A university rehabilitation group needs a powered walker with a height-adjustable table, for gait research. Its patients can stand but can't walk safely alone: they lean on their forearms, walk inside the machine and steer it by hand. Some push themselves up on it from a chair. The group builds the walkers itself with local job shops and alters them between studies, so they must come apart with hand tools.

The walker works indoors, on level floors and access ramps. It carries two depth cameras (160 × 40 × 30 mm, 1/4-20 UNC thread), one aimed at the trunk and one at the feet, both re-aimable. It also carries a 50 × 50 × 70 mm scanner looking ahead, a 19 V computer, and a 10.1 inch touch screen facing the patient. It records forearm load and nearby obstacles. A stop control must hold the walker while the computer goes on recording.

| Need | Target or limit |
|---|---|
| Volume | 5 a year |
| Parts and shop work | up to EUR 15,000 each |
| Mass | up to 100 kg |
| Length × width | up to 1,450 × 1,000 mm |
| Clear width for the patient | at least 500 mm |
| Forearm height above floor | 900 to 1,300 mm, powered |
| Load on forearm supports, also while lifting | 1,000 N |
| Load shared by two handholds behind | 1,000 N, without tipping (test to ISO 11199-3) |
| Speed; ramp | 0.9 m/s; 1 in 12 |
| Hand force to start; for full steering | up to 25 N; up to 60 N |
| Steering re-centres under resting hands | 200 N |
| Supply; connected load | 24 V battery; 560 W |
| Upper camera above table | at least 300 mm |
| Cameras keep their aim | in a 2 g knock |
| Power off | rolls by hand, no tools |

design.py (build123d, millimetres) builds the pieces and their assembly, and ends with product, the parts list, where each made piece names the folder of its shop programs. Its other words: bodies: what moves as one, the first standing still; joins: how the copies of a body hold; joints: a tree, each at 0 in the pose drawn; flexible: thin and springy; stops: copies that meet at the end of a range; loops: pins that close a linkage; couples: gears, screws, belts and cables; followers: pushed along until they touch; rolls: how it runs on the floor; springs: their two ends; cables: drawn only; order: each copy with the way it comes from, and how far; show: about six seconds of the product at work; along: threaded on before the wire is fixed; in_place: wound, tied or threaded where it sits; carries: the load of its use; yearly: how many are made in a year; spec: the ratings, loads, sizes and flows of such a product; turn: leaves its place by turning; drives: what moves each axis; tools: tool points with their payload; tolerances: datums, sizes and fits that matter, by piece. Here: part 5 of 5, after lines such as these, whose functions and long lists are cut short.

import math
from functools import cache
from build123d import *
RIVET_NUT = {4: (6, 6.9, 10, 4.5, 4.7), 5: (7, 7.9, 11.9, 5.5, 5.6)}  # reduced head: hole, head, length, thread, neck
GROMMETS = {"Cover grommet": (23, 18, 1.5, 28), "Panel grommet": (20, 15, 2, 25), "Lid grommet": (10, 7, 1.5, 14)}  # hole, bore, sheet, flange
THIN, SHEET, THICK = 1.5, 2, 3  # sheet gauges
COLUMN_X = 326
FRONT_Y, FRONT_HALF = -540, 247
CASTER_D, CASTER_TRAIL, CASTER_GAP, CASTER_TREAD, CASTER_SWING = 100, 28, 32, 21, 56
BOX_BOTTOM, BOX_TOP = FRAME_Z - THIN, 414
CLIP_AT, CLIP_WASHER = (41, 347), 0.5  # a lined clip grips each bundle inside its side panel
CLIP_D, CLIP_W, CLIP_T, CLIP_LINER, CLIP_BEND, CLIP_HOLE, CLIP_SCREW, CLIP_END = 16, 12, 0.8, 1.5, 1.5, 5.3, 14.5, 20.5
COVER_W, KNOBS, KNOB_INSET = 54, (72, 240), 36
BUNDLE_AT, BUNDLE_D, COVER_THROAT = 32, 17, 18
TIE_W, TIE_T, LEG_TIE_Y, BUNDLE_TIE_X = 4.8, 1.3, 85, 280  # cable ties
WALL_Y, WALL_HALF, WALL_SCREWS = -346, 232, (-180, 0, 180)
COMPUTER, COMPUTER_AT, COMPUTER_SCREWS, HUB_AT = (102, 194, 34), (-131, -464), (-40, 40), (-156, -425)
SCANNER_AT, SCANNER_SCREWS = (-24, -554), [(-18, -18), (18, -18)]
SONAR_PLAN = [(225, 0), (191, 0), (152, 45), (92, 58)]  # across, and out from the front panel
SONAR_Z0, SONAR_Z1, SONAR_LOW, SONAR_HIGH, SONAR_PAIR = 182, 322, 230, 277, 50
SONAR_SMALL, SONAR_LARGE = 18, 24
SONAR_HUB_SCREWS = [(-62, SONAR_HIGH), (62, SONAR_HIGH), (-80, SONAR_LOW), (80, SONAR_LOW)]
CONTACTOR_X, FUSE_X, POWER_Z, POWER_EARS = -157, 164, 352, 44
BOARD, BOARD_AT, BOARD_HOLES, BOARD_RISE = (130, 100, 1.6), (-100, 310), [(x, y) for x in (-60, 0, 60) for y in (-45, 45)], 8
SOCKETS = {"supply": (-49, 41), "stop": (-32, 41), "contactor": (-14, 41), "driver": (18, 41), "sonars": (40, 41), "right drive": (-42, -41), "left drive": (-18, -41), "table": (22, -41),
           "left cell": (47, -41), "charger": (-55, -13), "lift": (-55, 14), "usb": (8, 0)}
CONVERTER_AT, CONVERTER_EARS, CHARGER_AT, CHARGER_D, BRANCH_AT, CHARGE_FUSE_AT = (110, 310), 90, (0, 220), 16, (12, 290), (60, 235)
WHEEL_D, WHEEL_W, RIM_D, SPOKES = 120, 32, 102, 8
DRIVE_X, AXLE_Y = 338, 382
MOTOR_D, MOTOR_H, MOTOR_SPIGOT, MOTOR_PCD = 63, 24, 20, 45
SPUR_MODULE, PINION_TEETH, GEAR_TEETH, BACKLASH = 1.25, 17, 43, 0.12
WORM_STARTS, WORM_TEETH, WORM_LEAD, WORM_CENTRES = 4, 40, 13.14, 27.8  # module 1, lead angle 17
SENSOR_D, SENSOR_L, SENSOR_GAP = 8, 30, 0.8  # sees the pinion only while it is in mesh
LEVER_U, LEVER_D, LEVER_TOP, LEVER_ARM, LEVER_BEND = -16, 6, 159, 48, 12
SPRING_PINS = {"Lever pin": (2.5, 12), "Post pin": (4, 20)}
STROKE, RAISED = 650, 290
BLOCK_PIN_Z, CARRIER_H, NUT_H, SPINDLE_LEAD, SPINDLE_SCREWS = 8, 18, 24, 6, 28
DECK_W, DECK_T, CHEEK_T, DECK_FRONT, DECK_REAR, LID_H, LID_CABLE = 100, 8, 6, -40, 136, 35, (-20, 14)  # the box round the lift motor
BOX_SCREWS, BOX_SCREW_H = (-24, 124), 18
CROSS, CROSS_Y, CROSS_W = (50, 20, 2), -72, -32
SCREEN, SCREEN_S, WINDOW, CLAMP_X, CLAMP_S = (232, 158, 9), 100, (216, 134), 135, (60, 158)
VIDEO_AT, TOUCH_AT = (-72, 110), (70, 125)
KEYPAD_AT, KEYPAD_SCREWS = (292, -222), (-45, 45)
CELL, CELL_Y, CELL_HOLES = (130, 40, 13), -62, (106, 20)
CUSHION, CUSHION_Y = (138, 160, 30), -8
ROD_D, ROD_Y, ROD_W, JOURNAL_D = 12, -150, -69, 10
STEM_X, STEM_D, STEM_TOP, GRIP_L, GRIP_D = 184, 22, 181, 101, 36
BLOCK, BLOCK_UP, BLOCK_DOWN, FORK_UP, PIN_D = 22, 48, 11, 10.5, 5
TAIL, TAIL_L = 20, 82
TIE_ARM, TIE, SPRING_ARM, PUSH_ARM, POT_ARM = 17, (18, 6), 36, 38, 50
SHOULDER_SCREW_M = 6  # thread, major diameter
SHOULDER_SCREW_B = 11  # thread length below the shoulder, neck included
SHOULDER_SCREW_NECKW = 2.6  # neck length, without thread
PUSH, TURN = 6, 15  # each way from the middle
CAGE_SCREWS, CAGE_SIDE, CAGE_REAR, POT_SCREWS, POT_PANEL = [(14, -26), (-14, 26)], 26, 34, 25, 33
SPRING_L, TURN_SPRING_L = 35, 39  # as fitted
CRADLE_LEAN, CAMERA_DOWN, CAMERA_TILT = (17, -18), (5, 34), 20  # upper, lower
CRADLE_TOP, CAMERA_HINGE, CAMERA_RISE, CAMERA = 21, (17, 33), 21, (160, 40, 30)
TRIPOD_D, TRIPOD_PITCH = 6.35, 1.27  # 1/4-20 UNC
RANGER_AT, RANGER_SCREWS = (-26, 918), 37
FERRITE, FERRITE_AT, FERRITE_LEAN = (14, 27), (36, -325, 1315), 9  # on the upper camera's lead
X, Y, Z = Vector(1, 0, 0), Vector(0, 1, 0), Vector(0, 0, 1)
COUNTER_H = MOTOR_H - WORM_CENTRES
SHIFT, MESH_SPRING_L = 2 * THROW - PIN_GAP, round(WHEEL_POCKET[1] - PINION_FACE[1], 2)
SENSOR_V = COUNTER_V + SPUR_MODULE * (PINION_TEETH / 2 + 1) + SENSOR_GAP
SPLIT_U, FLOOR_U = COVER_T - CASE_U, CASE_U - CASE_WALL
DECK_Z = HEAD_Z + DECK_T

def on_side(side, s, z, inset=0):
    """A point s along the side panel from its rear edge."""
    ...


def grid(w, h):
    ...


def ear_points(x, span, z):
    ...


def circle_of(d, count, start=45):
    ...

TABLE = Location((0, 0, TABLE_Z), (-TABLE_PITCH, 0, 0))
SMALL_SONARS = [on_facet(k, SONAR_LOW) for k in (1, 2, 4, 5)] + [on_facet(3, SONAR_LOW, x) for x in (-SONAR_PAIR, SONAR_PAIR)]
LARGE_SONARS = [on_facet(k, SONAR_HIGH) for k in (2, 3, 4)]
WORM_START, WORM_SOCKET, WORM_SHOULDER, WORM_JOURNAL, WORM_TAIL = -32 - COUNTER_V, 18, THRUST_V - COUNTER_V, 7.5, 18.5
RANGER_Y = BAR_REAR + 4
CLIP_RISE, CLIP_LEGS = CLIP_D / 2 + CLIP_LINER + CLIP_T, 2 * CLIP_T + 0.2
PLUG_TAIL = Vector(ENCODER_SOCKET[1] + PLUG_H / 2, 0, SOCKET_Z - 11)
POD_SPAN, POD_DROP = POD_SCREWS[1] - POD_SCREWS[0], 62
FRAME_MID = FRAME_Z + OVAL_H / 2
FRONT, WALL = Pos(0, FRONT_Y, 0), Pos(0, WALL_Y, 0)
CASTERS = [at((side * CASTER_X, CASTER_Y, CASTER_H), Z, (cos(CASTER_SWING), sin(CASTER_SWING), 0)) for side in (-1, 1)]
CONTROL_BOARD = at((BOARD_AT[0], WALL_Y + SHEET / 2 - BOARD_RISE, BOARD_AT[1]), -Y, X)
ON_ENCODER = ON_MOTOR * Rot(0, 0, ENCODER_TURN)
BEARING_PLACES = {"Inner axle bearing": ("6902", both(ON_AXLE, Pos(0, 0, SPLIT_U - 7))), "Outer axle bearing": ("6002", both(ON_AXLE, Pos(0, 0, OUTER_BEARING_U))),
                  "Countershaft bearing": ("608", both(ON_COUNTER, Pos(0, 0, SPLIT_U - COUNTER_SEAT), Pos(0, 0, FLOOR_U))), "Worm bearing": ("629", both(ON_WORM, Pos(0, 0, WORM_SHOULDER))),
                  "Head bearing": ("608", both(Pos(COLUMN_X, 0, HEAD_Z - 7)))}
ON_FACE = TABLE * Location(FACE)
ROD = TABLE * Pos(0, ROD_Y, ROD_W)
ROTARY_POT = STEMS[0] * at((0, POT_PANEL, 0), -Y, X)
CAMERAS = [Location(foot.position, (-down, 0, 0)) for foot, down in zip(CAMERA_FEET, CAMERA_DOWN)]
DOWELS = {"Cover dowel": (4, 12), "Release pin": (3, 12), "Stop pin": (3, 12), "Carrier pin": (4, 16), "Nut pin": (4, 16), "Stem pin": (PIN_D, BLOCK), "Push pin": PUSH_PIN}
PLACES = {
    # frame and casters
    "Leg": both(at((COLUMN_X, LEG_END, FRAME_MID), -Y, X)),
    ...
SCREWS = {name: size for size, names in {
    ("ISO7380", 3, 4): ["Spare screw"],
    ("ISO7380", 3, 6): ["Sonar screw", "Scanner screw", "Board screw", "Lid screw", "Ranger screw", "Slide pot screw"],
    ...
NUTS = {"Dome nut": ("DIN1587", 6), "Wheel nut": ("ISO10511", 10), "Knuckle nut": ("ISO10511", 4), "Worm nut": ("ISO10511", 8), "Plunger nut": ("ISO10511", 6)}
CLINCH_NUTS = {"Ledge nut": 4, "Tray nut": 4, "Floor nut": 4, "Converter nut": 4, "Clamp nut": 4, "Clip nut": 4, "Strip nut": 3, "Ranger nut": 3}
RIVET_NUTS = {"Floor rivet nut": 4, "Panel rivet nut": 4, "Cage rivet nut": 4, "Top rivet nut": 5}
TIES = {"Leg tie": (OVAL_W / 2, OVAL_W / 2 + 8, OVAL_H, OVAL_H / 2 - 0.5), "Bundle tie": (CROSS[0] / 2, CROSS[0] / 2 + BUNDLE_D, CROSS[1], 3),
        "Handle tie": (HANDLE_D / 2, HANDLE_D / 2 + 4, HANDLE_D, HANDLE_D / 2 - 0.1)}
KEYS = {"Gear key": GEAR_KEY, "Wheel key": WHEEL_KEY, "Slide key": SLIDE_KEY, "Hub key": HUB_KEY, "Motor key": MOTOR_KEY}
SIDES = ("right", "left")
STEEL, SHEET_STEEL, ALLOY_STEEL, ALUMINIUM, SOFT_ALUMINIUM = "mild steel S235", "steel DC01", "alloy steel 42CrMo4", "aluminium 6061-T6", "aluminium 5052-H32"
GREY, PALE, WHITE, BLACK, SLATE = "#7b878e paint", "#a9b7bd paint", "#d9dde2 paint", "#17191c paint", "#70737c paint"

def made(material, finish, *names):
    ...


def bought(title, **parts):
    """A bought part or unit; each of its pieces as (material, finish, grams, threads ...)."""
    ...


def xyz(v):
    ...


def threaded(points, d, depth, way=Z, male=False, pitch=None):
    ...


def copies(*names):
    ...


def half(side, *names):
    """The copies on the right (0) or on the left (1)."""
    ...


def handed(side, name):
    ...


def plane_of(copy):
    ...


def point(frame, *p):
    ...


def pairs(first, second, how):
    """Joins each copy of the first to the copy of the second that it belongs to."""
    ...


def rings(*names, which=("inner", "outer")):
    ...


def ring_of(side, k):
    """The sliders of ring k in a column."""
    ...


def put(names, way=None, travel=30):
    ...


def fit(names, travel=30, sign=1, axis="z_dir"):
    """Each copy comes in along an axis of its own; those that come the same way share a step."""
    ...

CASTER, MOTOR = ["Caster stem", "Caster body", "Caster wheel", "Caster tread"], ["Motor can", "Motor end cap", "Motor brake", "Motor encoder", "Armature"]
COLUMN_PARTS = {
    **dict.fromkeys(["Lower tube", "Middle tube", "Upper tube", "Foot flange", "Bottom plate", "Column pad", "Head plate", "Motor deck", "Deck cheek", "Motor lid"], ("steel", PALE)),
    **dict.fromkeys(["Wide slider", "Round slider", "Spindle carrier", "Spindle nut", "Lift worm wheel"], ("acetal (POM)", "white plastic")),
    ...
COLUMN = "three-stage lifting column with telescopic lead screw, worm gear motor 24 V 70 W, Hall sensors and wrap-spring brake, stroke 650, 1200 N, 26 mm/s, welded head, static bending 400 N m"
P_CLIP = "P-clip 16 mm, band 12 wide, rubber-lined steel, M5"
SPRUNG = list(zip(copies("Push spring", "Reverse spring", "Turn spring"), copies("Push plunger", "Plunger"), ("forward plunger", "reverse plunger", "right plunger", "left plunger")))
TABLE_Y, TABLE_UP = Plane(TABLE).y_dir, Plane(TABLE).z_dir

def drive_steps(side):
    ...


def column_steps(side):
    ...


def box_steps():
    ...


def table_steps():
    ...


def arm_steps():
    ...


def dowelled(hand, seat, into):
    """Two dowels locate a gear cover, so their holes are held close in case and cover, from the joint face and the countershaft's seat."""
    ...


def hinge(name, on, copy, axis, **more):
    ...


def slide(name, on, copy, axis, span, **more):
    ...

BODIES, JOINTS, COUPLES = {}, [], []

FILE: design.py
for n, side in enumerate(SIDES):
    inner = {name: half(n, f"{name} inner ring") for name in BEARING_PLACES}
    BODIES |= {
        f"{side} wheel": half(n, "Axle", "Gear key", "Wheel key", "Axle gear", "Wheel spacer", "Wheel hub", "Tyre", "Wheel washer", "Wheel nut") + inner["Inner axle bearing"] + inner["Outer axle bearing"],
        f"{side} countershaft": half(n, "Countershaft", "Slide key", "Hub key", "Worm wheel", "Pinion sleeve", "Mesh spring") + inner["Countershaft bearing"],
        f"{side} pinion": half(n, "Pinion"),
        f"{side} rotor": half(n, "Armature", "Motor key", "Worm", "Worm nut") + inner["Worm bearing"],
        f"{side} release": half(n, "Release spindle", "Release pin", "Stop pin", "O-ring", "Release lever", "Lever pin", "Lever cap"),
        f"{side} detent": half(n, "Detent ball"),
        f"{side} caster": half(n, "Caster body"),
        **{f"{side} caster wheel {k + 1}": [half(n, "Caster wheel")[k], half(n, "Caster tread")[k]] for k in (0, 1)},
        f"{side} middle tube": half(n, "Middle tube", "Spindle carrier", "Carrier pin") + ring_of(n, 1) + ring_of(n, 2),
        f"{side} spindle": half(n, "Hollow spindle"),
        f"{side} drive tube": half(n, "Drive tube", "Lift worm wheel") + inner["Head bearing"],
        f"{('upper', 'lower')[n]} camera": half(n, "Camera", "Camera back"),
    }
    JOINTS += [
        hinge(f"{side} wheel", "frame", f"Axle-{n + 1}", X),
        hinge(f"{side} countershaft", "frame", f"Countershaft-{n + 1}", X),
        slide(f"{side} pinion", f"{side} countershaft", f"Pinion-{n + 1}", X * (2 * n - 1), [0, SHIFT]),
        hinge(f"{side} rotor", "frame", f"Worm-{n + 1}", Y),
        hinge(f"{side} release", "frame", f"Release spindle-{n + 1}", Z * (2 * n - 1), range=[0, 180], holds_by=half(n, "Detent ball", "Release spindle")),
        slide(f"{side} detent", "frame", f"Detent ball-{n + 1}", Y, [0, 1.2]),
        hinge(f"{side} caster", "frame", f"Caster body-{n + 1}", Z),
        *[hinge(f"{side} caster wheel {k + 1}", f"{side} caster", half(n, "Caster wheel")[k], Plane(CASTERS[n]).y_dir) for k in (0, 1)],
        slide(f"{side} middle tube", "frame", f"Middle tube-{n + 1}", Z, [-RAISED / 2, (STROKE - RAISED) / 2]),
        hinge(f"{side} spindle", f"{side} middle tube", f"Hollow spindle-{n + 1}", Z),
        hinge(f"{side} drive tube", "table", f"Drive tube-{n + 1}", Z),
        hinge(f"{('upper', 'lower')[n]} camera", "table", f"Camera-{n + 1}", X, range=[-CAMERA_TILT, CAMERA_TILT], holds_by=half(n, "Camera", "Camera foot")),
    ]
    COUPLES += [
        {"follows": f"{side} countershaft", "drive": f"{side} wheel", "ratio": -GEAR_TEETH / PINION_TEETH, "between": half(n, "Pinion", "Axle gear")},
        {"follows": f"{side} rotor", "drive": f"{side} countershaft", "ratio": WORM_TEETH / WORM_STARTS, "between": half(n, "Worm", "Worm wheel")},
        # the drive tube turns the hollow spindle by its hexagon; that climbs the solid spindle with the middle tube, while the nut climbs it with the upper tube
        {"follows": f"{side} drive tube", "drive": "lift", "ratio": 180 / SPINDLE_LEAD, "between": half(n, "Drive tube", "Support tube"), "unit": True},
        {"follows": f"{side} spindle", "drive": "lift", "ratio": 180 / SPINDLE_LEAD, "between": half(n, "Hollow spindle", "Spindle nut"), "unit": True},
        {"follows": f"{side} middle tube", "drive": f"{side} spindle", "ratio": SPINDLE_LEAD / 360, "between": half(n, "Spindle carrier", "Hollow spindle"), "unit": True},
    ]
BODIES |= {
    "rocker": copies("Rocker rod", "Push post", "Push pin", "Post pin", "Turn post", "Plunger guide", "Post screw", "Bracket screw", "Pot bracket", "Rotary pot", "Rotary pot nut"),
    **{body: [plunger, spring] for spring, plunger, body in SPRUNG[:2]},
    **{body: [plunger, nut, spring] for (spring, plunger, body), nut in zip(SPRUNG[2:], copies("Plunger nut"))},
    "right stem": half(0, "Stem block", "Stem", "Grip", "Tie screw") + copies("Stem tail", "Tail sleeve", "Pot pin", "Pot screw", "Rotary pot shaft"),
    "left stem": half(1, "Stem block", "Stem", "Grip", "Tie screw") + copies("Stem pin"),
    "tie bar": copies("Tie bar"),
    "push sensor": copies("Slide pot lever"),
}
LIFTED = [*list(PLACES)[list(PLACES).index("Head plate"):], "Upper tube", "Spindle nut", "Support tube", "Spindle bearing", "Nut pin", "Head bearing outer ring"]
MOVING = {copy for body in BODIES.values() for copy in body}
BODIES = {"frame": copies("Front member"), "table": [copy for copy in copies(*LIFTED) if copy not in MOVING] + ring_of(0, 3) + ring_of(1, 3), **BODIES}


def cable(d, finish, *route):
    """A lead through points; a body's name says what carries the points after it."""
    bodies, points = [], []
    for step in route:
        if isinstance(step, str):
            body = step
        else:
            bodies.append(body)
            points.append(Vector(step))
    ways = [(b - a).normalized() for a, b in zip(points, points[1:])]
    return {"d": d, "finish": finish, "through": [[body, xyz(p), xyz((a + b).normalized())] for body, p, a, b in zip(bodies, points, [ways[0], *ways], [*ways, ways[-1]])]}


def on_table(*points):
    return [point(TABLE, *p) for p in points]


def across(sign, *points):
    return [(sign * x, y, z) for x, y, z in points]


def socket(name):
    """The last two points of a lead to the control board."""
    return [point(CONTROL_BOARD, *SOCKETS[name], BOARD[2] + rise) for rise in (16, 0)]


def terminal(s, z):
    """The last two points of a lead to the motor driver."""
    return [on_side(1, s, z, inset) for inset in (50, THIN + 30)]


def crossing(rise):
    """From the left pod, behind the batteries, to the right pod."""
    half_way = [(258, -340, 232 + rise), (238, -390, 205 + rise), (180, -404, 190 + rise)]
    return half_way + across(-1, *half_way[::-1])


RED, LEAD, VIOLET, WRAP = "#b3201b rubber", "black rubber", "#a5709c rubber", "#d5dae2 plastic"
PLUS, MINUS, FUSED, SWITCHED = (167.5, -431.5, 320), (-167.5, -431.5, 320), (CONTACTOR_X, -490, POWER_Z + 10), (CONTACTOR_X, -490, POWER_Z - 10)
BRANCH = [(BRANCH_AT[0] + x, WALL_Y - 25, BRANCH_AT[1] + z) for x, z in ((10, 8), (-10, 8), (-10, -8))]
CHARGE_FUSE = [(CHARGE_FUSE_AT[0] + x, WALL_Y - 25, CHARGE_FUSE_AT[1] + 8) for x in (-10, 10)]
BUNDLE_Y = CROSS_Y - CROSS[0] / 2 - BUNDLE_D / 2
TOPS = on_table(*[(side * (BUNDLE_TIE_X - 14), BUNDLE_Y, CROSS_W) for side in (-1, 1)])
CLIPPED = [[on_side(side, CLIP_AT[0] - CLIP_SCREW, CLIP_AT[1] + z, THIN + CLIP_RISE) for z in (CLIP_W / 2, -CLIP_W)] for side in (-1, 1)]
TAILS = [tail for _, tail in CLIPPED]
JOINT = on_table((-STEM_X, ROD_Y, ROD_W - BLOCK_DOWN - TAIL_L - 2))[0]
TO_TRAY = [(256, -345, 372), (235, -280, 385), (185, -268, 425), (120, -295, 447), (30, -350, 440)]
CAMERA_DROP = [(26, -342, 974), (27, -415, 940), (28, -444, 900), (28, -422, 820), (40, -387, 766), "left middle tube", (70, -344, 689), (110, -262, 630), (150, -190, 530), "frame", (120, -210, 462),
               (40, -307, 447), (-30, -400, 447)]


def into_bundle(side, *points):
    """A lead's last points under the table, given for the left side."""
    return [*on_table(*across(2 * side - 1, *points, (BUNDLE_TIE_X - 30, BUNDLE_Y - 1, CROSS_W))), TOPS[side]]


def out_of_bundle(side, *points):
    """A lead's first points in the box: along the side panel, up, and in from it."""
    return [TAILS[side], *[on_side(2 * side - 1, *p) for p in points]]


CABLES = [
    # supply
    cable(5, LEAD, "frame", (-14.5, -431.5, 320), (-13, -431.5, 334), (0, -431.5, 343), (13, -431.5, 334), (14.5, -431.5, 320)),
    cable(5, RED, "frame", PLUS, (168, -437, 345), (172, -470, 361), (174, -514, 361)),
    cable(5, RED, "frame", (154, -514, 361), (140, -485, 366), (80, -466, 372), (-110, -462, 372), (-148, -470, 365), FUSED),
    cable(5, RED, "frame", SWITCHED, (-146, -466, 343), (-100, -430, 365), (0, -405, 384), (200, -400, 378), (250, -352, 352), (248, -280, 336), *terminal(226, 335)),
    cable(5, LEAD, "frame", MINUS, (-163, -428, 345), (-120, -412, 372), (0, -395, 376), (196, -391, 370), (246, -352, 335), (246, -280, 302), *terminal(226, 300)),
    cable(5, RED, "frame", SWITCHED, (-172, -468, 343), (-225, -420, 345), (-258, -360, 332), on_side(-1, 285, 328, 20)),
    cable(5, LEAD, "frame", MINUS, (-178, -424, 340), (-222, -402, 335), (-255, -358, 315), on_side(-1, 285, 308, 20)),
    cable(5, RED, "frame", (154, -514, 343), (146, -480, 342), (70, -420, 338), (28, -394, 312), BRANCH[0]),
    cable(3, RED, "frame", BRANCH[1], (-2, -395, 312), (-20, -425, 342), (-55, -488, 354), (-62, -514, 351)),
    cable(3, RED, "frame", (-62, -514, 351), (-61, -503, 358), (-67, -497, 363), (-73, -503, 358), (-72, -514, 351)),
    cable(2.5, RED, "frame", (-62, -514, 341), (-50, -496, 344), (-14, -502, 352), (-8, -522, 352)),
    cable(2.5, LEAD, "frame", (4, -522, 352), (-6, -488, 346), (-130, -440, 346), (-162, -433, 338), MINUS),
    cable(3, RED, "frame", (-62, -514, 341), (-66, -480, 344), (-125, -400, 352), *socket("supply")),
    cable(3, LEAD, "frame", MINUS, (-164, -425, 340), (-148, -398, 351), *socket("supply")),
    cable(3, RED, "frame", (-72, -514, 341), (-50, -470, 346), (70, -400, 364), (92, -366, 364), (96, -357, 347)),
    cable(3, LEAD, "frame", MINUS, (-158, -428, 338), (-100, -416, 350), (74, -392, 358), (100, -366, 364), (104, -357, 347)),
    cable(3, LEAD, "frame", (CONTACTOR_X + 16, -515, POWER_Z + 12), (-122, -504, 366), (-106, -440, 358), *socket("contactor")),
    cable(3, RED, "frame", (3, -360, 220), (6, -382, 222), (30, -394, 232), (48, -386, 242), CHARGE_FUSE[0]),
    cable(3, RED, "frame", CHARGE_FUSE[1], (68, -388, 250), (36, -400, 266), (6, -390, 278), BRANCH[2]),
    cable(2.5, LEAD, "frame", (0, -360, 224), (-6, -384, 228), (-110, -398, 262), (-150, -390, 290), *socket("charger")),
    cable(3, LEAD, "frame", (-3, -360, 220), (-12, -392, 224), (-170, -408, 290), (-172, -416, 330), MINUS),
    cable(4, LEAD, "frame", (130, -357, 347), (140, -366, 368), (205, -376, 376), *TO_TRAY, (-50, -398, 433), (-86, -400, 432)),
    cable(3, LEAD, "frame", (122, -357, 347), (134, -368, 372), (205, -380, 380), *[Vector(p) + (-3, -3, 5) for p in TO_TRAY], (-90, -372, 460), (-136, -376, 460), (-142, -394, 460)),
    # control board
    cable(3.5, LEAD, "frame", *socket("usb")[::-1], (-40, -394, 330), (60, -388, 366), (205, -384, 384), *[Vector(p) + (3, 3, 5) for p in TO_TRAY], (-50, -420, 436), (-86, -422, 432)),
    cable(3, LEAD, "frame", *socket("driver")[::-1], (-50, -386, 358), (200, -384, 362), (250, -348, 322), (246, -280, 318), *terminal(226, 317)),
    cable(2.5, LEAD, "frame", *[on_side(-1, *p) for p in ((63, 347, 20.5), (46, 347, 20.5), (33, 345, 33.5), (46, 342, 46.5), (70, 336, 50), (180, 300, 54), (285, 300, 52))],
          (-248, -348, 302), (-212, -396, 314), (-172, -392, 321), *socket("lift")),
    cable(4, LEAD, "frame", (0, -564, SONAR_LOW + 20), (0, -534, SONAR_LOW + 20), (-8, -514, 275), (-34, -510, 325), (-40, -478, 342), (-56, -400, 350), *socket("sonars")),
    *[cable(2, LEAD, "frame", point(FRONT * place, 0, 0, -16), point(FRONT * place, 0, 0, -20), (place.position.X * 0.42, FRONT_Y - SONAR_PLAN[-1][1] + 24, place.position.Z))
      for place in SMALL_SONARS + LARGE_SONARS],
    cable(3.5, LEAD, "frame", (-24, -529, 426), (-28, -490, 428), (-60, -452, 455), (-100, -443, 460), (-138, -443, 460)),
    cable(4, LEAD, "frame", (-156, -394, 460), (-170, -356, 452), (-205, -348, 430), (-212, -385, 426), (-198, -419, 432), (-176, -422, 432)),
    # wheel drives
    *[cable(7, VIOLET, "frame", *across(sign, (374, 242, 84), (384, 215, 92), (370, 140, 132), (358, LEG_TIE_Y, 146.5), (375, 42, 160), (377, 5, 178), (368, -30, 196), (338, -58, 204)), *rest)
      for sign, rest in ((-1, [(-285, -200, 190), (-252, -340, 180), (-232, -378, 174), (-180, -388, 172), (180, -388, 172), (232, -378, 176), (252, -340, 185), (250, -200, 270),
                               *terminal(114, 300)]),
                         (1, [(295, -90, 240), (268, -125, 320), *terminal(114, 335)]))],
    *[cable(6, VIOLET, "frame", *across(sign, point(ON_ENCODER, *PLUG_TAIL), (365.5, 160, 102), (363, 125, 120), (359.5, LEG_TIE_Y, FRAME_MID), (373, 45, 148), (377, 8, 166),
                                        (368, -31, 176), (338, -58, 182), (290, -200, 200), (254, -340, 200), (205, -385, 225), (165, -392, 240)), (sign * 60 - 90, -392, 262), *socket(f"{side} drive"))
      for sign, side in zip((-1, 1), SIDES)],
    *[cable(6, VIOLET, "frame", *across(sign, (366, 208, 84), (377, 200, 80), (378, 178, 78), (371, 140, 96), (358, LEG_TIE_Y, 132), (360, 15, 120), (345, -60, 112), (270, -170, 114), (238, -262, 150),
                                        (246, -335, 212), (200, -378, 240), (165, -384, 250)), (sign * 60 - 90, -384, 268), *socket(f"{side} drive")) for sign, side in zip((-1, 1), SIDES)],
    *[cable(3, "#8b9094 rubber", "frame", *across(sign, (DRIVE_X + LEVER_U, AXLE_Y + SENSOR_V + SENSOR_L, WHEEL_D / 2 + COUNTER_H), (320, 475, 58), (306, 480, 70), (294, 462, 95), (293, 440, 112),
                                                  (293, 350, 114), (298, 300, 117), (316, 250, 119.5), (345, 222, 119.5), (360, 190, 128), (357, 130, 151), (353, LEG_TIE_Y, 152), (368, 45, 163),
                                                  (373, 8, 168))) for sign in (-1, 1)],
    # the two bundles in spiral wrap, and their ends in the box
    cable(BUNDLE_D, WRAP, "table", TOPS[0], *on_table((-BUNDLE_TIE_X - 6, BUNDLE_Y - 0.5, CROSS_W), (-328, -124, -50)), (-348, -143, 950), (-362, -132, 884), (-380, -106, 800),
          "right middle tube", (-385, -29, 708), (-385, 80, 598), (-385, 161, 480),
          "frame", (-385, 130, 410), (-385, 46, 412), (-383, -34, 440), (-362, -82, 462), (-326, -76, 448), on_side(-1, BUNDLE_AT, BOX_TOP + 4, KNOB_INSET), *CLIPPED[0]),
    cable(BUNDLE_D, WRAP, "table", TOPS[1], *on_table((BUNDLE_TIE_X + 6, BUNDLE_Y - 0.5, CROSS_W), (314, BUNDLE_Y + 2, -68)), (304, -98, 900), (250, -157, 824),
          "left middle tube", (150, -279, 770), (72, -376, 745), (110, -315, 672), (240, -164, 540), "frame", (310, -78, 462), on_side(1, BUNDLE_AT, BOX_TOP + 4, KNOB_INSET), *CLIPPED[1]),
    cable(5, LEAD, "frame", *out_of_bundle(0, (28, 320, 14), (45, 307, 20.5), (63, 307, 20.5))),
    *[cable(d, LEAD, "frame", *out_of_bundle(0, (27, 316, 17), (32, 298, 36), (62, 286, 52 + d), (180, 275, 52 + d)), (-246, -340, 275 + 2 * d), (-205, -392, z), *socket(name))
      for d, z, name in ((4, 335, "stop"), (6, 262, "table"))],
    *[cable(5, LEAD, "frame", *out_of_bundle(1, (29, 312, 15), (52, 272 + rise, 26), (170, 235 + rise, 40)), *crossing(rise),
            *[on_side(-1, *p) for p in ((60, 235 + rise, 22 + rise), (22, z - 22, 21 + rise), (40, z, 20.5), (63, z, 20.5))]) for rise, z in ((0, 287), (10, 327))],
    cable(2.5, LEAD, "frame", *out_of_bundle(1, (28, 314, 18), (52, 286, 42), (170, 262, 48)), *crossing(36)[:3], (-30, -400, 250), *socket("left cell")),
    *[cable(5, LEAD, "frame", *out_of_bundle(0, (26, 314, 17), (30, 292, 34), (60, 274 + k, 48), (170, 255 + k, 48)), *crossing(20 + k)[::-1], (262, -200, 262 + k), (268, -125, 305 + k), (245, -150, 365 + k),
            (195, -225, 420), (110, -300, 455 + k), (0, -390 - k, 447), *end)
      for k, end in ((0, [(-90, -404, 460), (-138, -407, 460)]), (8, [(-50, -444, 434), (-86, -444, 432)]))],
    # table
    *[cable(5, LEAD, "table", *[(x + (2 * side - 1) * COLUMN_X, y, z + DECK_Z)
                                for x, y, z in ((21, 120, 17), (8, 126, 16), (-16, 128, 14), (-20, 141, 14), (-20, 162, -4), (-20, 145, -36), (-20, 95, -43))],
            *across(2 * side - 1, (286, 45, 956), (246, -40, 975)), *into_bundle(side, (232, -92, -52))) for side in (0, 1)],
    *[cable(2.5, LEAD, "table", *on_table(*across(2 * side - 1, (251, 76, 46), (251, 88, 43), (251, 92, 32), (251, 112, 27), (251, 118, 14), (251, 116, -6), (240, 85, -14))),
            *into_bundle(side, (226, -30, -14), (228, -92, -14))) for side in (0, 1)],
    cable(4, LEAD, "table", *on_table((-19, -32, -20)), *into_bundle(0, (120, -32, -16), (190, -50, -14), (220, -96, -15))),
    cable(3, LEAD, "table", *on_table((CAGE_SIDE + 10.5, -129, -19), (47, -118, -16), (38, -96, -11)), *into_bundle(0, (-10, -93, -11), (205, -100, -12))),
    cable(3, LEAD, "table", (RANGER_AT[0], RANGER_Y + 7, RANGER_AT[1] + 6.5), (-34, -26, 945), (-130, -50, 975), *into_bundle(0, (216, -92, -50))),
    cable(4, "#1b3f9c rubber", "table", point(PLACES["Motion sensor"][0], 0, 0, 6),
          *into_bundle(0, (335, 635, -32), (342, 560, -32), (360, 420, -37), (363.5, 355, -30), (363.5, 282, -30), (300, 185, -24), (258, 130, -16), (236, -20, -14), (234, -92, -14))),
    cable(3, LEAD, "rocker", point(ROTARY_POT, 0, -17.5, -3.5), *on_table((-STEM_X, -116, -110)), "right stem", *on_table((-STEM_X, -126, -155), (-STEM_X, -138, -167)), JOINT),
    cable(4, "#8b9094 rubber", "right stem", JOINT, *on_table((-186, -151, -186)), (-202, -177, 817), (-240, -157, 787), (-295, -116, 793), "table", (-345, -100, 804), (-380, -106, 800)),
    cable(4, LEAD, "table", point(ON_FACE, VIDEO_AT[0] - 18, VIDEO_AT[1] - 82, 19), (-84, -277, 1018), (-92, -318, 950), (-110, -332, 893), (-135, -277, 848), (-165, -200, 829), "right stem",
          *on_table((-183, -153, -190)), JOINT),
    cable(6, LEAD, "table", point(ON_FACE, VIDEO_AT[0] + 10, VIDEO_AT[1] - 86, 19), *on_table((-70, -264, -12), (-98, -254, -38), (-128, -234, -38))),
    cable(12, "#8b9094 plastic", "table", *on_table((-128, -234, -38), (-146, -212, -22)), *into_bundle(0, (146, -165, -9), (156, -118, -10), (205, -107, -22))),
    cable(3, LEAD, "table", *[point(ON_FACE, VIDEO_AT[0] + x, VIDEO_AT[1] + y, SCREEN[2] + rise) for x, y, rise in ((0, 40, 11), (14, 50, 20), (36, 44, 24), (42, 24, 20), (28, 10, 11))]),
    cable(4, LEAD, "table", *on_table((236, -188, -14)), *into_bundle(1, (232, -165, -16), (232, -122, -26))),
    # cameras; the ties that hold these leads along the arms are left out
    cable(4, LEAD, "upper camera", point(CAMERAS[0], 12, -21.5, CAMERA_RISE), point(CAMERAS[0], 20, -36, 10), "table", *[point(PLACES["Ferrite"][0], 0, 0, z) for z in (FERRITE[1] + 6, FERRITE[1], 0, -6)],
          (27, -338, 1260), (27, -352, 1191), (27, -331, 1091), (27, -292, 1005), *CAMERA_DROP, (-55, -500, 437), (-86, -514, 432)),
    cable(4, LEAD, "lower camera", point(CAMERAS[1], 12, -21.5, CAMERA_RISE), point(CAMERAS[1], 26, -36, 20), "table", (34, -412, 890), (34, -420, 825),
          *[p if isinstance(p, str) else Vector(p) + (6, 0, 2) for p in CAMERA_DROP[4:]], (-80, -422, 460), (-138, -425, 460)),
]

product = {
    "name": "Powered smart walker",
    "yearly": 5,
    "pieces": {
        **made(STEEL, GREY, "Frame rail", "Front member", "Leg cap", "Column seat", "Caster boss", "Drive plate", "Drive cheek", "Right side rail", "Left side rail", "Cross tube",
               "Rail seat", "Bar post"),
        **made(SHEET_STEEL, GREY, "Right side panel", "Left side panel", "Right ledge", "Left ledge", "Ledge tab", "Front panel", "Floor", "Battery strap", "Sonar housing", "Sonar cap"),
        **made(SOFT_ALUMINIUM, WHITE, "Side cover", "Lid"),
        **made(SOFT_ALUMINIUM, GREY, "Inner wall"),
        **made(SHEET_STEEL, "#87969d paint", "Tray"),
        **made("pine", "pine", "Corner strip"),
        **made("FR4", "green", "Control board"),
        **made(ALUMINIUM, "aluminium", "Right gear case", "Left gear case", "Right gear cover", "Left gear cover", "Motor flange", "Axle housing", "Thrust cap"),
        **made("steel C45", "steel", "Axle", "Pinion sleeve"),
        **made(ALLOY_STEEL, "steel", "Countershaft"),
        **made(ALLOY_STEEL, "zinc steel", "Release lever", "Rocker rod"),
        **made("case-hardening steel 16MnCr5", "steel", "Axle gear", "Pinion", "Wheel spacer"),
        **made("stainless steel 304", "stainless steel", "Release spindle", "Pot pin", "Spring rod", "Plunger guide"),
        **made("structural steel S355", GREY, "Leg", "Rear handle"),
        **made(SHEET_STEEL, BLACK, "Pad plate"),
        **made("plywood", "beech", "Table"),
        **made(ALUMINIUM, "#34383c paint", "Top tube"),
        **made(SOFT_ALUMINIUM, SLATE, "Screen support"),
        **made(STEEL, "zinc steel", "Hanger", "Inner hanger", "Stem block", "Stem", "Stem tail", "Tie bar", "Spring cage", "Push post", "Turn post"),
        **made("brass C360", "brass", "Plunger", "Push plunger"),
        **made("spring steel", "steel", "Push spring", "Reverse spring", "Turn spring", "Mesh spring"),
        **made("PA12", "black plastic", "Pot bracket", "Camera cradle"),
        **made(ALUMINIUM, "#17191c anodised", "Knuckle"),
        **made("PA12", "white plastic", "Screen clamp", "Sensor housing", "Tail sleeve"),
        **made(ALUMINIUM, BLACK, "Pad base", "Camera bar", "Arm foot", "Long link", "Short link"),
        **made(ALUMINIUM, "aluminium", "Pad carrier", "Link rod"),
        **made(SOFT_ALUMINIUM, WHITE, "Ranger bracket"),
        **{name: {"bought": f"{standard} {'M' * standard.startswith('ISO')}{d}x{length}", "finish": "blackened steel" if name in ("Link screw", "Cradle screw", "Clamp screw") else "zinc steel"}
           for name, (standard, d, length) in SCREWS.items()},
        **{name: {"bought": f"{standard} M{d}"} for name, (standard, d) in NUTS.items()},
        **{name: {"bought": f"ISO2338 {d}x{length}"} for name, (d, length) in DOWELS.items()},
        **bought("hardened dowel pin 3 m6 x 12, steel, ISO 8734", **dict.fromkeys(["Release pin", "Stop pin"], ("hardened steel, 60 HRC", "steel", 0.7))),
        **{name: {"bought": f"slotted spring pin ISO 8752 {d} x {length}, heavy duty", "material": "spring steel", "finish": "blackened steel"} for name, (d, length) in SPRING_PINS.items()},
        **{name: {"bought": f"CLINCH M{d}"} for name, d in CLINCH_NUTS.items()},
        **{name: {"bought": f"blind rivet nut M{d}, reduced head, sheet 0.5-3, steel", "material": "steel", "finish": "zinc steel",
                  "threads": threaded([(0, 0, -RIVET_NUT[d][2])], d, RIVET_NUT[d][3])} for name, d in RIVET_NUTS.items()},
        **{name: {"bought": f"{'split ' * (name == 'Cover grommet')}rubber grommet {hole} x {bore}, {sheet} mm panel", "material": "rubber", "finish": "black rubber", "flexible": True}
           for name, (hole, bore, sheet, _) in GROMMETS.items()},
        **dict.fromkeys(TIES, {"bought": "nylon strap tie 4.8 wide, drawn round a tube", "material": "PA6", "finish": "black plastic", "flexible": True}),
        "Edge strip": {"bought": "clip-on edge guard for 2 mm sheet", "material": "PVC", "finish": "black plastic", "flexible": True},
        **{name: {"bought": f"parallel key DIN6885 A {w} x {w} x {length}", "material": "steel C45", "finish": "steel"} for name, (_, length, w, _) in KEYS.items()},
        **{ring: {"bought": f"BEARING {size}"} for name, (size, _) in BEARING_PLACES.items() for ring in rings(name)},
        "Front stud": {"bought": "STUD M6x12"}, "Cover stud": {"bought": "STUD M4x10"}, "Standoff": {"bought": "STANDOFF M3x8"}, "O-ring": {"bought": "ORING 11x1.5"},
        "Pad washer": {"bought": "ISO7089 M4"},
        **bought("small washer ISO 7092, 4.3 x 8 x 0.5", Clip_washer=("steel", "zinc steel", 0.15)),
        "Clip band": {"bought": P_CLIP, "material": "zinc steel", "finish": "zinc steel", "grams": 6.8},
        "Clip liner": {"bought": P_CLIP, "material": "rubber", "finish": "black rubber", "grams": 1.7, "flexible": True},
        **bought("hardened thick washer DIN 6340, 10.5 x 28 x 4", Wheel_washer=("steel", "zinc steel", 17)),
        **bought("large or penny washer M5, 20 x 1.2, zinc steel", Rod_washer=("steel", "zinc steel", 2.7)),
        **bought("rotary shaft seal 20 x 35 x 7, type A, nbr", Shaft_seal=("rubber NBR", "black rubber", 9)),
        **bought("rotary shaft seal 8 x 22 x 7, type A, fkm", Motor_seal=("rubber FKM", "black rubber", 5)),
        **bought("angled plug for the encoder, five poles, keyed, moulded on its lead", Encoder_plug=("PVC", "#b9bec2 plastic", 5)),
        **bought("worm shaft, module 1, 4 starts, right hand, hardened and ground, ends finished to order",
                 Worm=("steel C45", "steel", 85, threaded([(0, 0, WORM_SHOULDER + WORM_JOURNAL)], 8, WORM_TAIL - WORM_JOURNAL, male=True))),
        **bought("throated worm wheel, module 1, 40 teeth, for 4 starts, right hand, CuSn12, bored to order", Worm_wheel=("phosphor bronze", "bronze", 125)),
        **bought("ball plunger M8 x 16, slot, steel, heavy spring, 36 to 60 N", Detent_body=("steel", "blackened steel", 5, threaded([(0, 0)], 8, 16, -Z, True)),
                 Detent_ball=("hardened steel", "hardened steel", 0.4)),
        **bought("inductive sensor M8 x 1, flush, 2 mm, NPN, 5 to 30 V", Mesh_sensor=("brass", "nickel", 9, threaded([(0, 0)], SENSOR_D, SENSOR_L, male=True, pitch=1))),
        "Sensor nut": {"bought": "ISO4035 M8x1"},
        **bought("bearing shim 24 x 28, 0.1 to 0.6 thick", Axle_shim=("steel", "steel", 0.4)), **bought("bearing shim 18 x 22, 0.1 to 0.6 thick", Countershaft_shim=("steel", "steel", 0.3)),
        **bought("rubber end cap 6 x 20", Lever_cap=("rubber", "black rubber", 1)),
        **bought("ball knob DIN 319 C16, M4, black", Ball_knob=("bakelite", "black plastic", 3, threaded([(0, 0)], 4, 8))),
        **bought("tube end plug for tube 50 x 20 x 2", Tube_plug=("LDPE", "black plastic", 6)),
        **bought("dry-running flange bearing 10 / 12, 7 long", Hanger_bush=("acetal (POM)", "dark grey plastic", 1)),
        **bought("dry-running flange bearing 12 / 14, 7 long", Inner_bush=("acetal (POM)", "dark grey plastic", 1)),
        **bought("shoulder screw 8 x 16, M6, ISO 7379, 12.9", Tie_screw=(
            "alloy steel 12.9", "blackened steel", 13.5, threaded([(0, 0, -SHOULDER_SCREW_NECKW)], SHOULDER_SCREW_M, SHOULDER_SCREW_B - SHOULDER_SCREW_NECKW, -Z, True))),
        **bought("twin-wheel medical castor 100, stem M10 x 15, 80 kg", Caster_stem=("steel", "zinc steel", 80, threaded([(0, 0)], 10, 15, male=True)),
                 Caster_body=("PA6", "#e4e2d8 plastic", 170), Caster_wheel=("PA6", "#e4e2d8 plastic", 90), Caster_tread=("TPU", "#6f7274 plastic", 45)),
        **bought("spoked drive wheel 120 x 32, bore 15 with 5 mm keyway", Wheel_hub=("aluminium", "aluminium", 270), Tyre=("rubber", "black rubber", 115)),
        **bought("brushed DC motor 24 V 150 W 4000 rpm with spring brake 2 N m and encoder", Motor_can=("steel", "#202326 paint", 750, threaded(circle_of(MOTOR_PCD, 4), 4, 10, -Z)),
                 Motor_end_cap=("aluminium", "black paint", 110), Motor_brake=("steel", "zinc steel", 330), Motor_encoder=("ABS", "black plastic", 40), Armature=("steel", "steel", 620)),
        **{name: {"bought": COLUMN, "material": material, "finish": finish} for name, (material, finish) in COLUMN_PARTS.items()},
        **bought(COLUMN, Lift_motor=("steel", "zinc steel", 640), Deck_cheek=("steel", PALE, 280, threaded([(y, BOX_SCREW_H) for y in BOX_SCREWS], 6, CHEEK_T))),
        **bought("sealed lead battery 12 V 22 Ah", Battery=("ABS", "#26282b plastic", 6300)),
        **bought("self-adhesive foam strip 26 x 6, 140 long", Battery_pad=("foam", "black rubber", 3)),
        **bought("self-adhesive foam strip 26 x 6, 20 long", Tab_pad=("foam", "black rubber", 0.5)),
        **bought("control box for two lifting columns 24 V 15 A, with lock input 5 V", Lift_controller=("ABS", "black plastic", 420, threaded(ear_points(0, POD_SPAN, POD_DROP), 4, 4))),
        **bought("dual DC motor driver 24 V 2 x 25 A", Motor_driver=("aluminium", "black paint", 320, threaded(ear_points(0, POD_SPAN, POD_DROP), 4, 4))),

        **bought("DC contactor 24 V 60 A", Contactor=("PA6", "black plastic", 120, threaded(ear_points(0, POWER_EARS, 0), 4, 4))),
        **bought("fuse holder with blade fuse 40 A", Fuse_holder=("PA6", "black plastic", 35, threaded(ear_points(0, POWER_EARS, 0), 4, 4))),
        **bought("fuse holder with blade fuse 10 A", Branch_fuse_holder=("PA6", "black plastic", 35, threaded(ear_points(0, POWER_EARS, 0), 4, 4))),
        **bought("fuse holder with blade fuse 5 A", Charge_fuse_holder=("PA6", "black plastic", 35, threaded(ear_points(0, POWER_EARS, 0), 4, 4))),
        **bought("DC converter 24 V to 19 V 120 W", Converter=("aluminium", "aluminium", 260)),
        **bought("rocker switch, two poles, 24 V 20 A, snap-in", Main_switch=("PA6", "#3a4044 plastic", 14)),
        **bought("battery gauge 24 V, snap-in", Battery_gauge=("ABS", "black plastic", 15)),
        **bought("charging socket M16 x 1, three poles, 24 V 5 A", Charging_socket=("zinc", "nickel", 14, threaded([(0, 0)], CHARGER_D, 14, -Z, True, 1))),
        **bought("panel nut M16 x 1", Socket_nut=("zinc", "nickel", 2, threaded([(0, 0)], CHARGER_D, 3, pitch=1))),
        **bought("ultrasonic sensor M18 x 1, 40 kHz, 5 V", Small_sonar=("ABS", "black plastic", 9, threaded([(0, 0)], SONAR_SMALL, 16, -Z, True, 1))),
        **bought("panel nut M18 x 1", Small_sonar_nut=("PA6", "black plastic", 1, threaded([(0, 0)], SONAR_SMALL, 3, pitch=1))),
        **bought("ultrasonic sensor M24 x 1, 40 kHz, 5 V", Large_sonar=("ABS", "black plastic", 14, threaded([(0, 0)], SONAR_LARGE, 16, -Z, True, 1))),
        **bought("panel nut M24 x 1", Large_sonar_nut=("PA6", "black plastic", 1, threaded([(0, 0)], SONAR_LARGE, 3, pitch=1))),
        **bought("sonar interface board, nine channels, 5 V", Sonar_hub=("FR4", "green plastic", 55, threaded(SONAR_HUB_SCREWS, 3, 8, -Z))),
        **bought("mini computer 19 V 90 W", Computer=("ABS", "#1c1e21 plastic", 900, threaded([(0, y) for y in COMPUTER_SCREWS], 4, 8))),
        **bought("powered USB hub, four ports, supply 9 to 24 V, gives 5 V 4 A", USB_hub=("ABS", "black plastic", 45)),
        **bought("laser scanner 240 degrees, 5 V USB", Scanner=("PC", "black plastic", 160, threaded(SCANNER_SCREWS, 3, 6))),
        **bought("touch screen 10.1 inch, 5 V USB, with driver boards", Screen=("aluminium", "#e6e6e0 paint", 380), Screen_glass=("glass", "black plastic", 170),
                 Video_board=("FR4", "#1f5a45 plastic", 45), Video_plugs=("PVC", "black plastic", 20), Touch_board=("FR4", "#c8661e plastic", 5)),
        **bought("keypad with display for lifting columns, 5 V", Keypad=("ABS", "#24272a plastic", 130, threaded([(x, 0) for x in KEYPAD_SCREWS], 4, 8, -Z))),
        **bought("emergency stop button 22 mm, mushroom 40", Stop_body=("PA6", "black plastic", 14, threaded([(0, 0)], 22, 13, -Z, True, 1)), Stop_head=("PA6", "#a3222a plastic", 16)),
        **bought("contact block 2 NC 24 V 6 A with fixing collar", Stop_contacts=("PA6", "dark grey plastic", 25, threaded([(0, 0, -13)], 22, 8, pitch=1))),
        **bought("single-point load cell 100 kg, 5 V, with amplifier 0 to 3 V", Load_cell=("aluminium", "aluminium", 150, threaded(grid(*CELL_HOLES), 5, CELL[2]))),
        **bought("forearm cushion 160 x 138, covered foam", Cushion=("foam", "#16181a plastic", 110)),
        **bought("finger grip for 22 tube", Grip=("rubber", "black rubber", 60)),
        **bought("ribbed grip for 25 tube, blue", Right_handle_grip=("rubber", "#1b3f9c plastic", 90)),
        **bought("ribbed grip for 25 tube, black", Left_handle_grip=("rubber", "black rubber", 90)),
        **bought("inertial sensor module 5 V", Motion_sensor=("ABS", "black plastic", 6)),
        **bought("slide potentiometer, two tracks 10k, conductive plastic, 30 travel, 10 million cycles",
                 Slide_pot=("steel", "zinc steel", 8, threaded(ear_points(0, 2 * POT_SCREWS, 0), 3, 1, -Z)), Slide_pot_lever=("steel", "zinc steel", 1)),
        **bought("rotary potentiometer for joysticks, two tracks 10k, conductive plastic, 40 degrees electrical, 10 million cycles, 16 mm, M7",
                 Rotary_pot=("steel", "zinc steel", 9, threaded([(0, 0)], 7, 7, male=True, pitch=0.75)), Rotary_pot_shaft=("aluminium", "aluminium", 2)),
        **bought("panel nut M7 x 0.75", Rotary_pot_nut=("steel", "zinc steel", 1, threaded([(0, 0)], 7, 2.5, pitch=0.75))),
        **bought("colour and depth camera, 5 V USB, on a friction hinge", Camera=("ABS", "black plastic", 230), Camera_back=("ABS", "#c9ced2 plastic", 10),
                 Camera_foot=("ABS", "#9da3a6 plastic", 50, threaded([(0, 0, CRADLE_TOP - CAMERA_HINGE[1])], TRIPOD_D, 5.5, pitch=TRIPOD_PITCH))),
        **bought("button head screw 1/4-20 UNC x 3/8", Camera_screw=("steel", "zinc steel", 4, threaded([(0, 0)], TRIPOD_D, 9.5, -Z, True, TRIPOD_PITCH))),
        **bought("infrared range sensor 5 V", Ranger=("ABS", "black plastic", 4)),
        **bought("ferrite sleeve 14 x 27 for a 4 mm lead", Ferrite=("ferrite", "black plastic", 12)),
    },
    "tolerances": {f"{side} gear {piece}": dowelled(hand, seat, into) for side, hand in (("Right", -1), ("Left", 1)) for piece, seat, into in (("case", FLOOR_U, 3), ("cover", SPLIT_U, -3))},
    "bodies": BODIES,
    "joins": [
        *[join for first, second in (("Frame rail", "Front member"), ("Leg", "Frame rail"), ("Leg cap", "Leg"), ("Column seat", "Leg"), ("Caster boss", "Frame rail"), ("Drive plate", "Leg"),
                                     ("Drive cheek", "Drive plate"), ("Drive cheek", "Leg"), ("Sonar cap", "Sonar housing"),
                                     ("Right side rail", "Cross tube"), ("Left side rail", "Cross tube"), ("Bar post", "Cross tube"),
                                     ("Stem", "Stem block"), ("Stem tail", "Stem block")) for join in pairs(first, second, "weld")],
        *[[f"{name}-{n + 1}", handed(n, "side rail"), "weld"] for n in (0, 1) for name in ("Rear handle", "Rail seat")],
        *[join for first, second in (("Standoff", "Inner wall"), ("Worm wheel", "Countershaft"), ("Shaft seal", "Axle housing"), ("Release pin", "Release spindle"), ("Stop pin", "Release spindle"),
                                     ("Lever cap", "Release lever"), ("Motor seal", "Motor flange"), ("Encoder plug", "Motor encoder"), ("Outer axle bearing inner ring", "Axle"),
                                     ("Inner axle bearing inner ring", "Axle"), ("Countershaft bearing inner ring", "Countershaft"), ("Worm bearing inner ring", "Worm"),
                                     ("Floor nut", "Floor"), ("Converter nut", "Inner wall"), ("Strip nut", "Left side panel"), ("Clamp nut", "Screen support"), ("Ranger nut", "Ranger bracket"),
                                     ("Lever pin", "Release spindle"), ("Lever pin", "Release lever"), ("Post pin", "Rocker rod"), ("Post pin", "Push post"),
                                     ("Push pin", "Push post"), ("Plunger guide", "Turn post"),
                                     ("Tube plug", "Cross tube"), ("Hanger bush", "Hanger"), ("Inner bush", "Inner hanger"), ("Grip", "Stem"), ("Pot pin", "Stem block"),
                                     ("Right handle grip", "Rear handle")) for join in pairs(first, second, "press")],
        ["Left handle grip-1", "Rear handle-2", "press"], ["Stem pin-1", "Stem block-2", "press"],
        *pairs("Tray nut", "Ledge tab", "press"), *[[copy, handed(n, "ledge"), "weld"] for n in (0, 1) for copy in half(n, "Ledge tab")],
        *[join for name in RIVET_NUTS for join in pairs(name, "Top tube" if name.startswith(("Top", "Cage")) else "Frame rail", "crimp")],
        *[[copy, handed(n, piece), "press"] for n in (0, 1) for name, piece in (("Front stud", "side panel"), ("Clip nut", "side panel"), ("Cover stud", "ledge"), ("Ledge nut", "ledge"),
                                                                                 ("Cover dowel", "gear case"))
          for copy in half(n, name)],
        *pairs("USB hub", "Computer", "glue"), *pairs("Cushion", "Pad carrier", "glue"),  # by adhesive hook-and-loop tape, and come off by hand
        *pairs("Leg tie", "Leg", "tie"), *pairs("Bundle tie", "Cross tube", "tie"), *[[copy, "Rear handle-1", "tie"] for copy in copies("Handle tie")],
        *pairs("Edge strip", "Inner wall", "clamp"), *pairs("Battery pad", "Battery strap", "glue"), *pairs("Tab pad", "Battery strap", "glue"),
        *pairs("Motion sensor", "Sensor housing", "glue"), *pairs("Tail sleeve", "Stem tail", "glue"), *pairs("Sensor housing", "Rear handle", "glue"),
        *pairs("Link rod", "Knuckle", "clamp"),  # a loosened knuckle lets its rods turn; the arms are listed as they are set
        *pairs("Main switch", "Front panel", "snap"), *pairs("Battery gauge", "Front panel", "snap"),
    ],
    "joints": [
        {**slide("lift", "frame", "Upper tube-1", Z, [-RAISED, STROKE - RAISED]), "moves": "table"},
        *JOINTS,
        {**hinge("push", "table", "Rocker rod-1", X, range=[-PUSH, PUSH]), "moves": "rocker"},
        {**hinge("turn", "rocker", "Stem block-1", TABLE_Y, range=[-TURN, TURN]), "moves": "right stem"},
        hinge("left stem", "rocker", "Stem block-2", TABLE_Y),
        hinge("tie bar", "right stem", "Tie screw-1", TABLE_Y),
        slide("push sensor", "table", "Slide pot lever-1", TABLE_Y, [-15, 15]),
        *[slide(body, "table", plunger, plane_of(plunger).z_dir, [0, 4.1]) for _, plunger, body in SPRUNG[:2]],
        *[slide(body, "rocker", plunger, -plane_of(plunger).z_dir, [0, 10.7]) for _, plunger, body in SPRUNG[2:]],
    ],
    "loops": [{"between": ["tie bar", "left stem"], "at": xyz(plane_of("Tie screw-2").origin), "axis": xyz(TABLE_Y)},
              {"between": ["rocker", "push sensor"], "type": "slot", "at": point(ROD, CAGE_SIDE - 10, 0, POT_ARM), "axis": xyz(X), "along": xyz(TABLE_UP)}],
    "stops": [{"joint": joint, "at": sign * end, "between": ["Stem-1", "Top tube-1"]} for joint, end in (("push", PUSH), ("turn", TURN)) for sign in (-1, 1)]
    + [{"joint": f"{side} release", "at": end, "between": half(n, "Stop pin", "Drive plate")} for n, side in enumerate(SIDES) for end in (0, 180)],
    "couples": COUPLES,
    "followers": [*[{"joint": f"{side} {joint}", "between": half(n, *pair), "toward": -1}
                    for n, side in enumerate(SIDES) for joint, pair in (("pinion", ("Pinion", "Release pin")), ("detent", ("Detent ball", "Release spindle")))],
                  *[{"joint": body, "between": [plunger, face], "toward": -1} for (_, plunger, body), face in zip(SPRUNG, copies("Push pin", "Stem block"))]],
    "springs": [*[{"copy": spring, "from": [body, xyz(plane_of(spring).origin)], "to": ["table", point(plane_of(spring).location, 0, 0, SPRING_L)]} for spring, _, body in SPRUNG[:2]],
                *[{"copy": spring, "from": ["rocker", xyz(plane_of(spring).origin)], "to": [body, xyz(plane_of(plunger).origin)]} for spring, plunger, body in SPRUNG[2:]],
                *[{"copy": f"Mesh spring-{n + 1}", "from": [f"{side} pinion", point(place, 0, 0, 0)], "to": [f"{side} countershaft", point(place, 0, 0, MESH_SPRING_L)]}
                  for n, (side, place) in enumerate(zip(SIDES, PLACES["Mesh spring"]))]],
    "drives": [*[{"joint": f"{side} wheel", "by": half(n, "Motor can", "Armature"), "rated": 7, "peak": 18, "speed": 950, "brake": True} for n, side in enumerate(SIDES)],
               # each column has its own motor, 5.2 N m at 130 rpm for 1200 N, and the control box keeps them in step; the right one is named for both
               {"joint": "lift", "by": half(0, "Lift motor", "Lift worm wheel"), "rated": 2400, "peak": 3000, "speed": 26, "brake": True}],
    "tools": [{"on": f"Cushion-{n + 1}", "at": point(PLACES["Cushion"][n], 0, 0, CUSHION[2]), "payload_kg": 50} for n in (0, 1)],
    # the patient's weight on the forearm pads, or on the rear handles while rising from a chair
    "carries": [{"on": copies("Cushion"), "newtons": 1000}, {"on": copies("Right handle grip", "Left handle grip"), "newtons": 1000}],
    "rolls": {"along": [0, -1, 0], "wheels": [wheel for n, side in enumerate(SIDES)
                                              for wheel in ([f"{side} wheel", f"Tyre-{n + 1}"], *[[f"{side} caster wheel {k + 1}", half(n, "Caster tread")[k]] for k in (0, 1)])]},
    # Rails: 24 V 40 A from two 12 V batteries in series, through the main fuse. The contactor (60 A) passes it to the motor driver (2 x 25 A) and the columns' control box (15 A).
    # A 10 A branch fuse feeds the charging socket, through a 5 A fuse of its own, and both poles of the main switch: one for the gauge and the control board (2 A; its regulator
    # makes 5 V 1 A), one for the converter (19 V 6 A: 4.7 A for the computer, 0.8 A for the hub). The hub makes 5 V 4 A: scanner 0.8 A, lower camera 0.5 A, screen 1 A.
    # Wheel motors (8 A, 21 A peak): motor driver, violet 7 mm leads. Brakes (0.5 A), encoders and mesh sensors (grey leads): control board, "drive" sockets, violet 6 mm leads.
    # Lift motors (5 A, 6.3 A peak) with their Hall sensors, and the keypad: control box, through the bundles. Contactor coil (0.2 A): control board, "contactor" socket.
    # The control box lifts only while the control board's "lift" socket gives it 5 V; the board takes that away while the wheels drive.
    # Stop button: "stop" socket, right bundle; one contact breaks the 24 V of the contactor's coil and of both brakes, the other shuts their three transistors.
    # The charger's plug ties its socket's third pole to minus ("charger" socket), which shuts them too.
    # Potentiometers, right load cell, range and motion sensors: "table" socket. Left load cell: "left cell" socket. Sonars: their interface board, "sonars" socket.
    # Each potentiometer has two tracks, wired in opposite senses to inputs of their own. The command is their difference, with a dead band of 8%; their sum must stay within 2% of
    # the supply, so a worn wiper or a broken lead stops the walker before its error leaves the dead band. It drives only with both pinions in mesh and the forearms on the pads.
    # No two sockets of the control board take the same plug, and those with 24 V on them are of other families than those for logic.
    # Upper camera, control board and the screen's video lead: the computer's own ports. The computer's fan is its own.
    # The thick leads are single cores of 6 mm2. A lead to a motor, brake or sensor holds all its cores, and a bundle is drawn as one cable between its leads' ends
    "cables": CABLES,
    "order": [
        *put("Front member-1"), *put(copies("Frame rail"), Z, 40), *put(copies("Leg"), Z, 40), *put(copies("Leg cap"), Y), *put(copies("Column seat"), Z),
        *put(copies("Caster boss", "Drive plate"), -Z), *put(copies("Drive cheek"), Z), *fit(copies("Floor rivet nut", "Panel rivet nut"), 12),
        *put(half(0, *CASTER), -Z), *put(half(1, *CASTER), -Z),
        *drive_steps(0), *drive_steps(1), *column_steps(0), *column_steps(1), *box_steps(), *table_steps(), *arm_steps(),
        {"put": copies(*TIES), "in_place": "tied"}, *put("Ferrite-1", X),
    ],
    "show": [
        {"move": {"lift": 200, "upper camera": -10}, "seconds": 1.2},
        {"move": {"lift": -140, "lower camera": 10}, "seconds": 1.6},
        {"move": {"push": PUSH, "right caster": 90 - CASTER_SWING, "left caster": 90 - CASTER_SWING}, "seconds": 0.5},
        {"move": {"roll": 600}, "seconds": 2},
        {"move": {"push": 0, "turn": TURN}, "seconds": 0.6},
        {"move": {"turn": 0, "lift": 0}, "seconds": 1},
    ],
    "spec": {"grams": 76000, "volts": 24, "watts": 560},
}
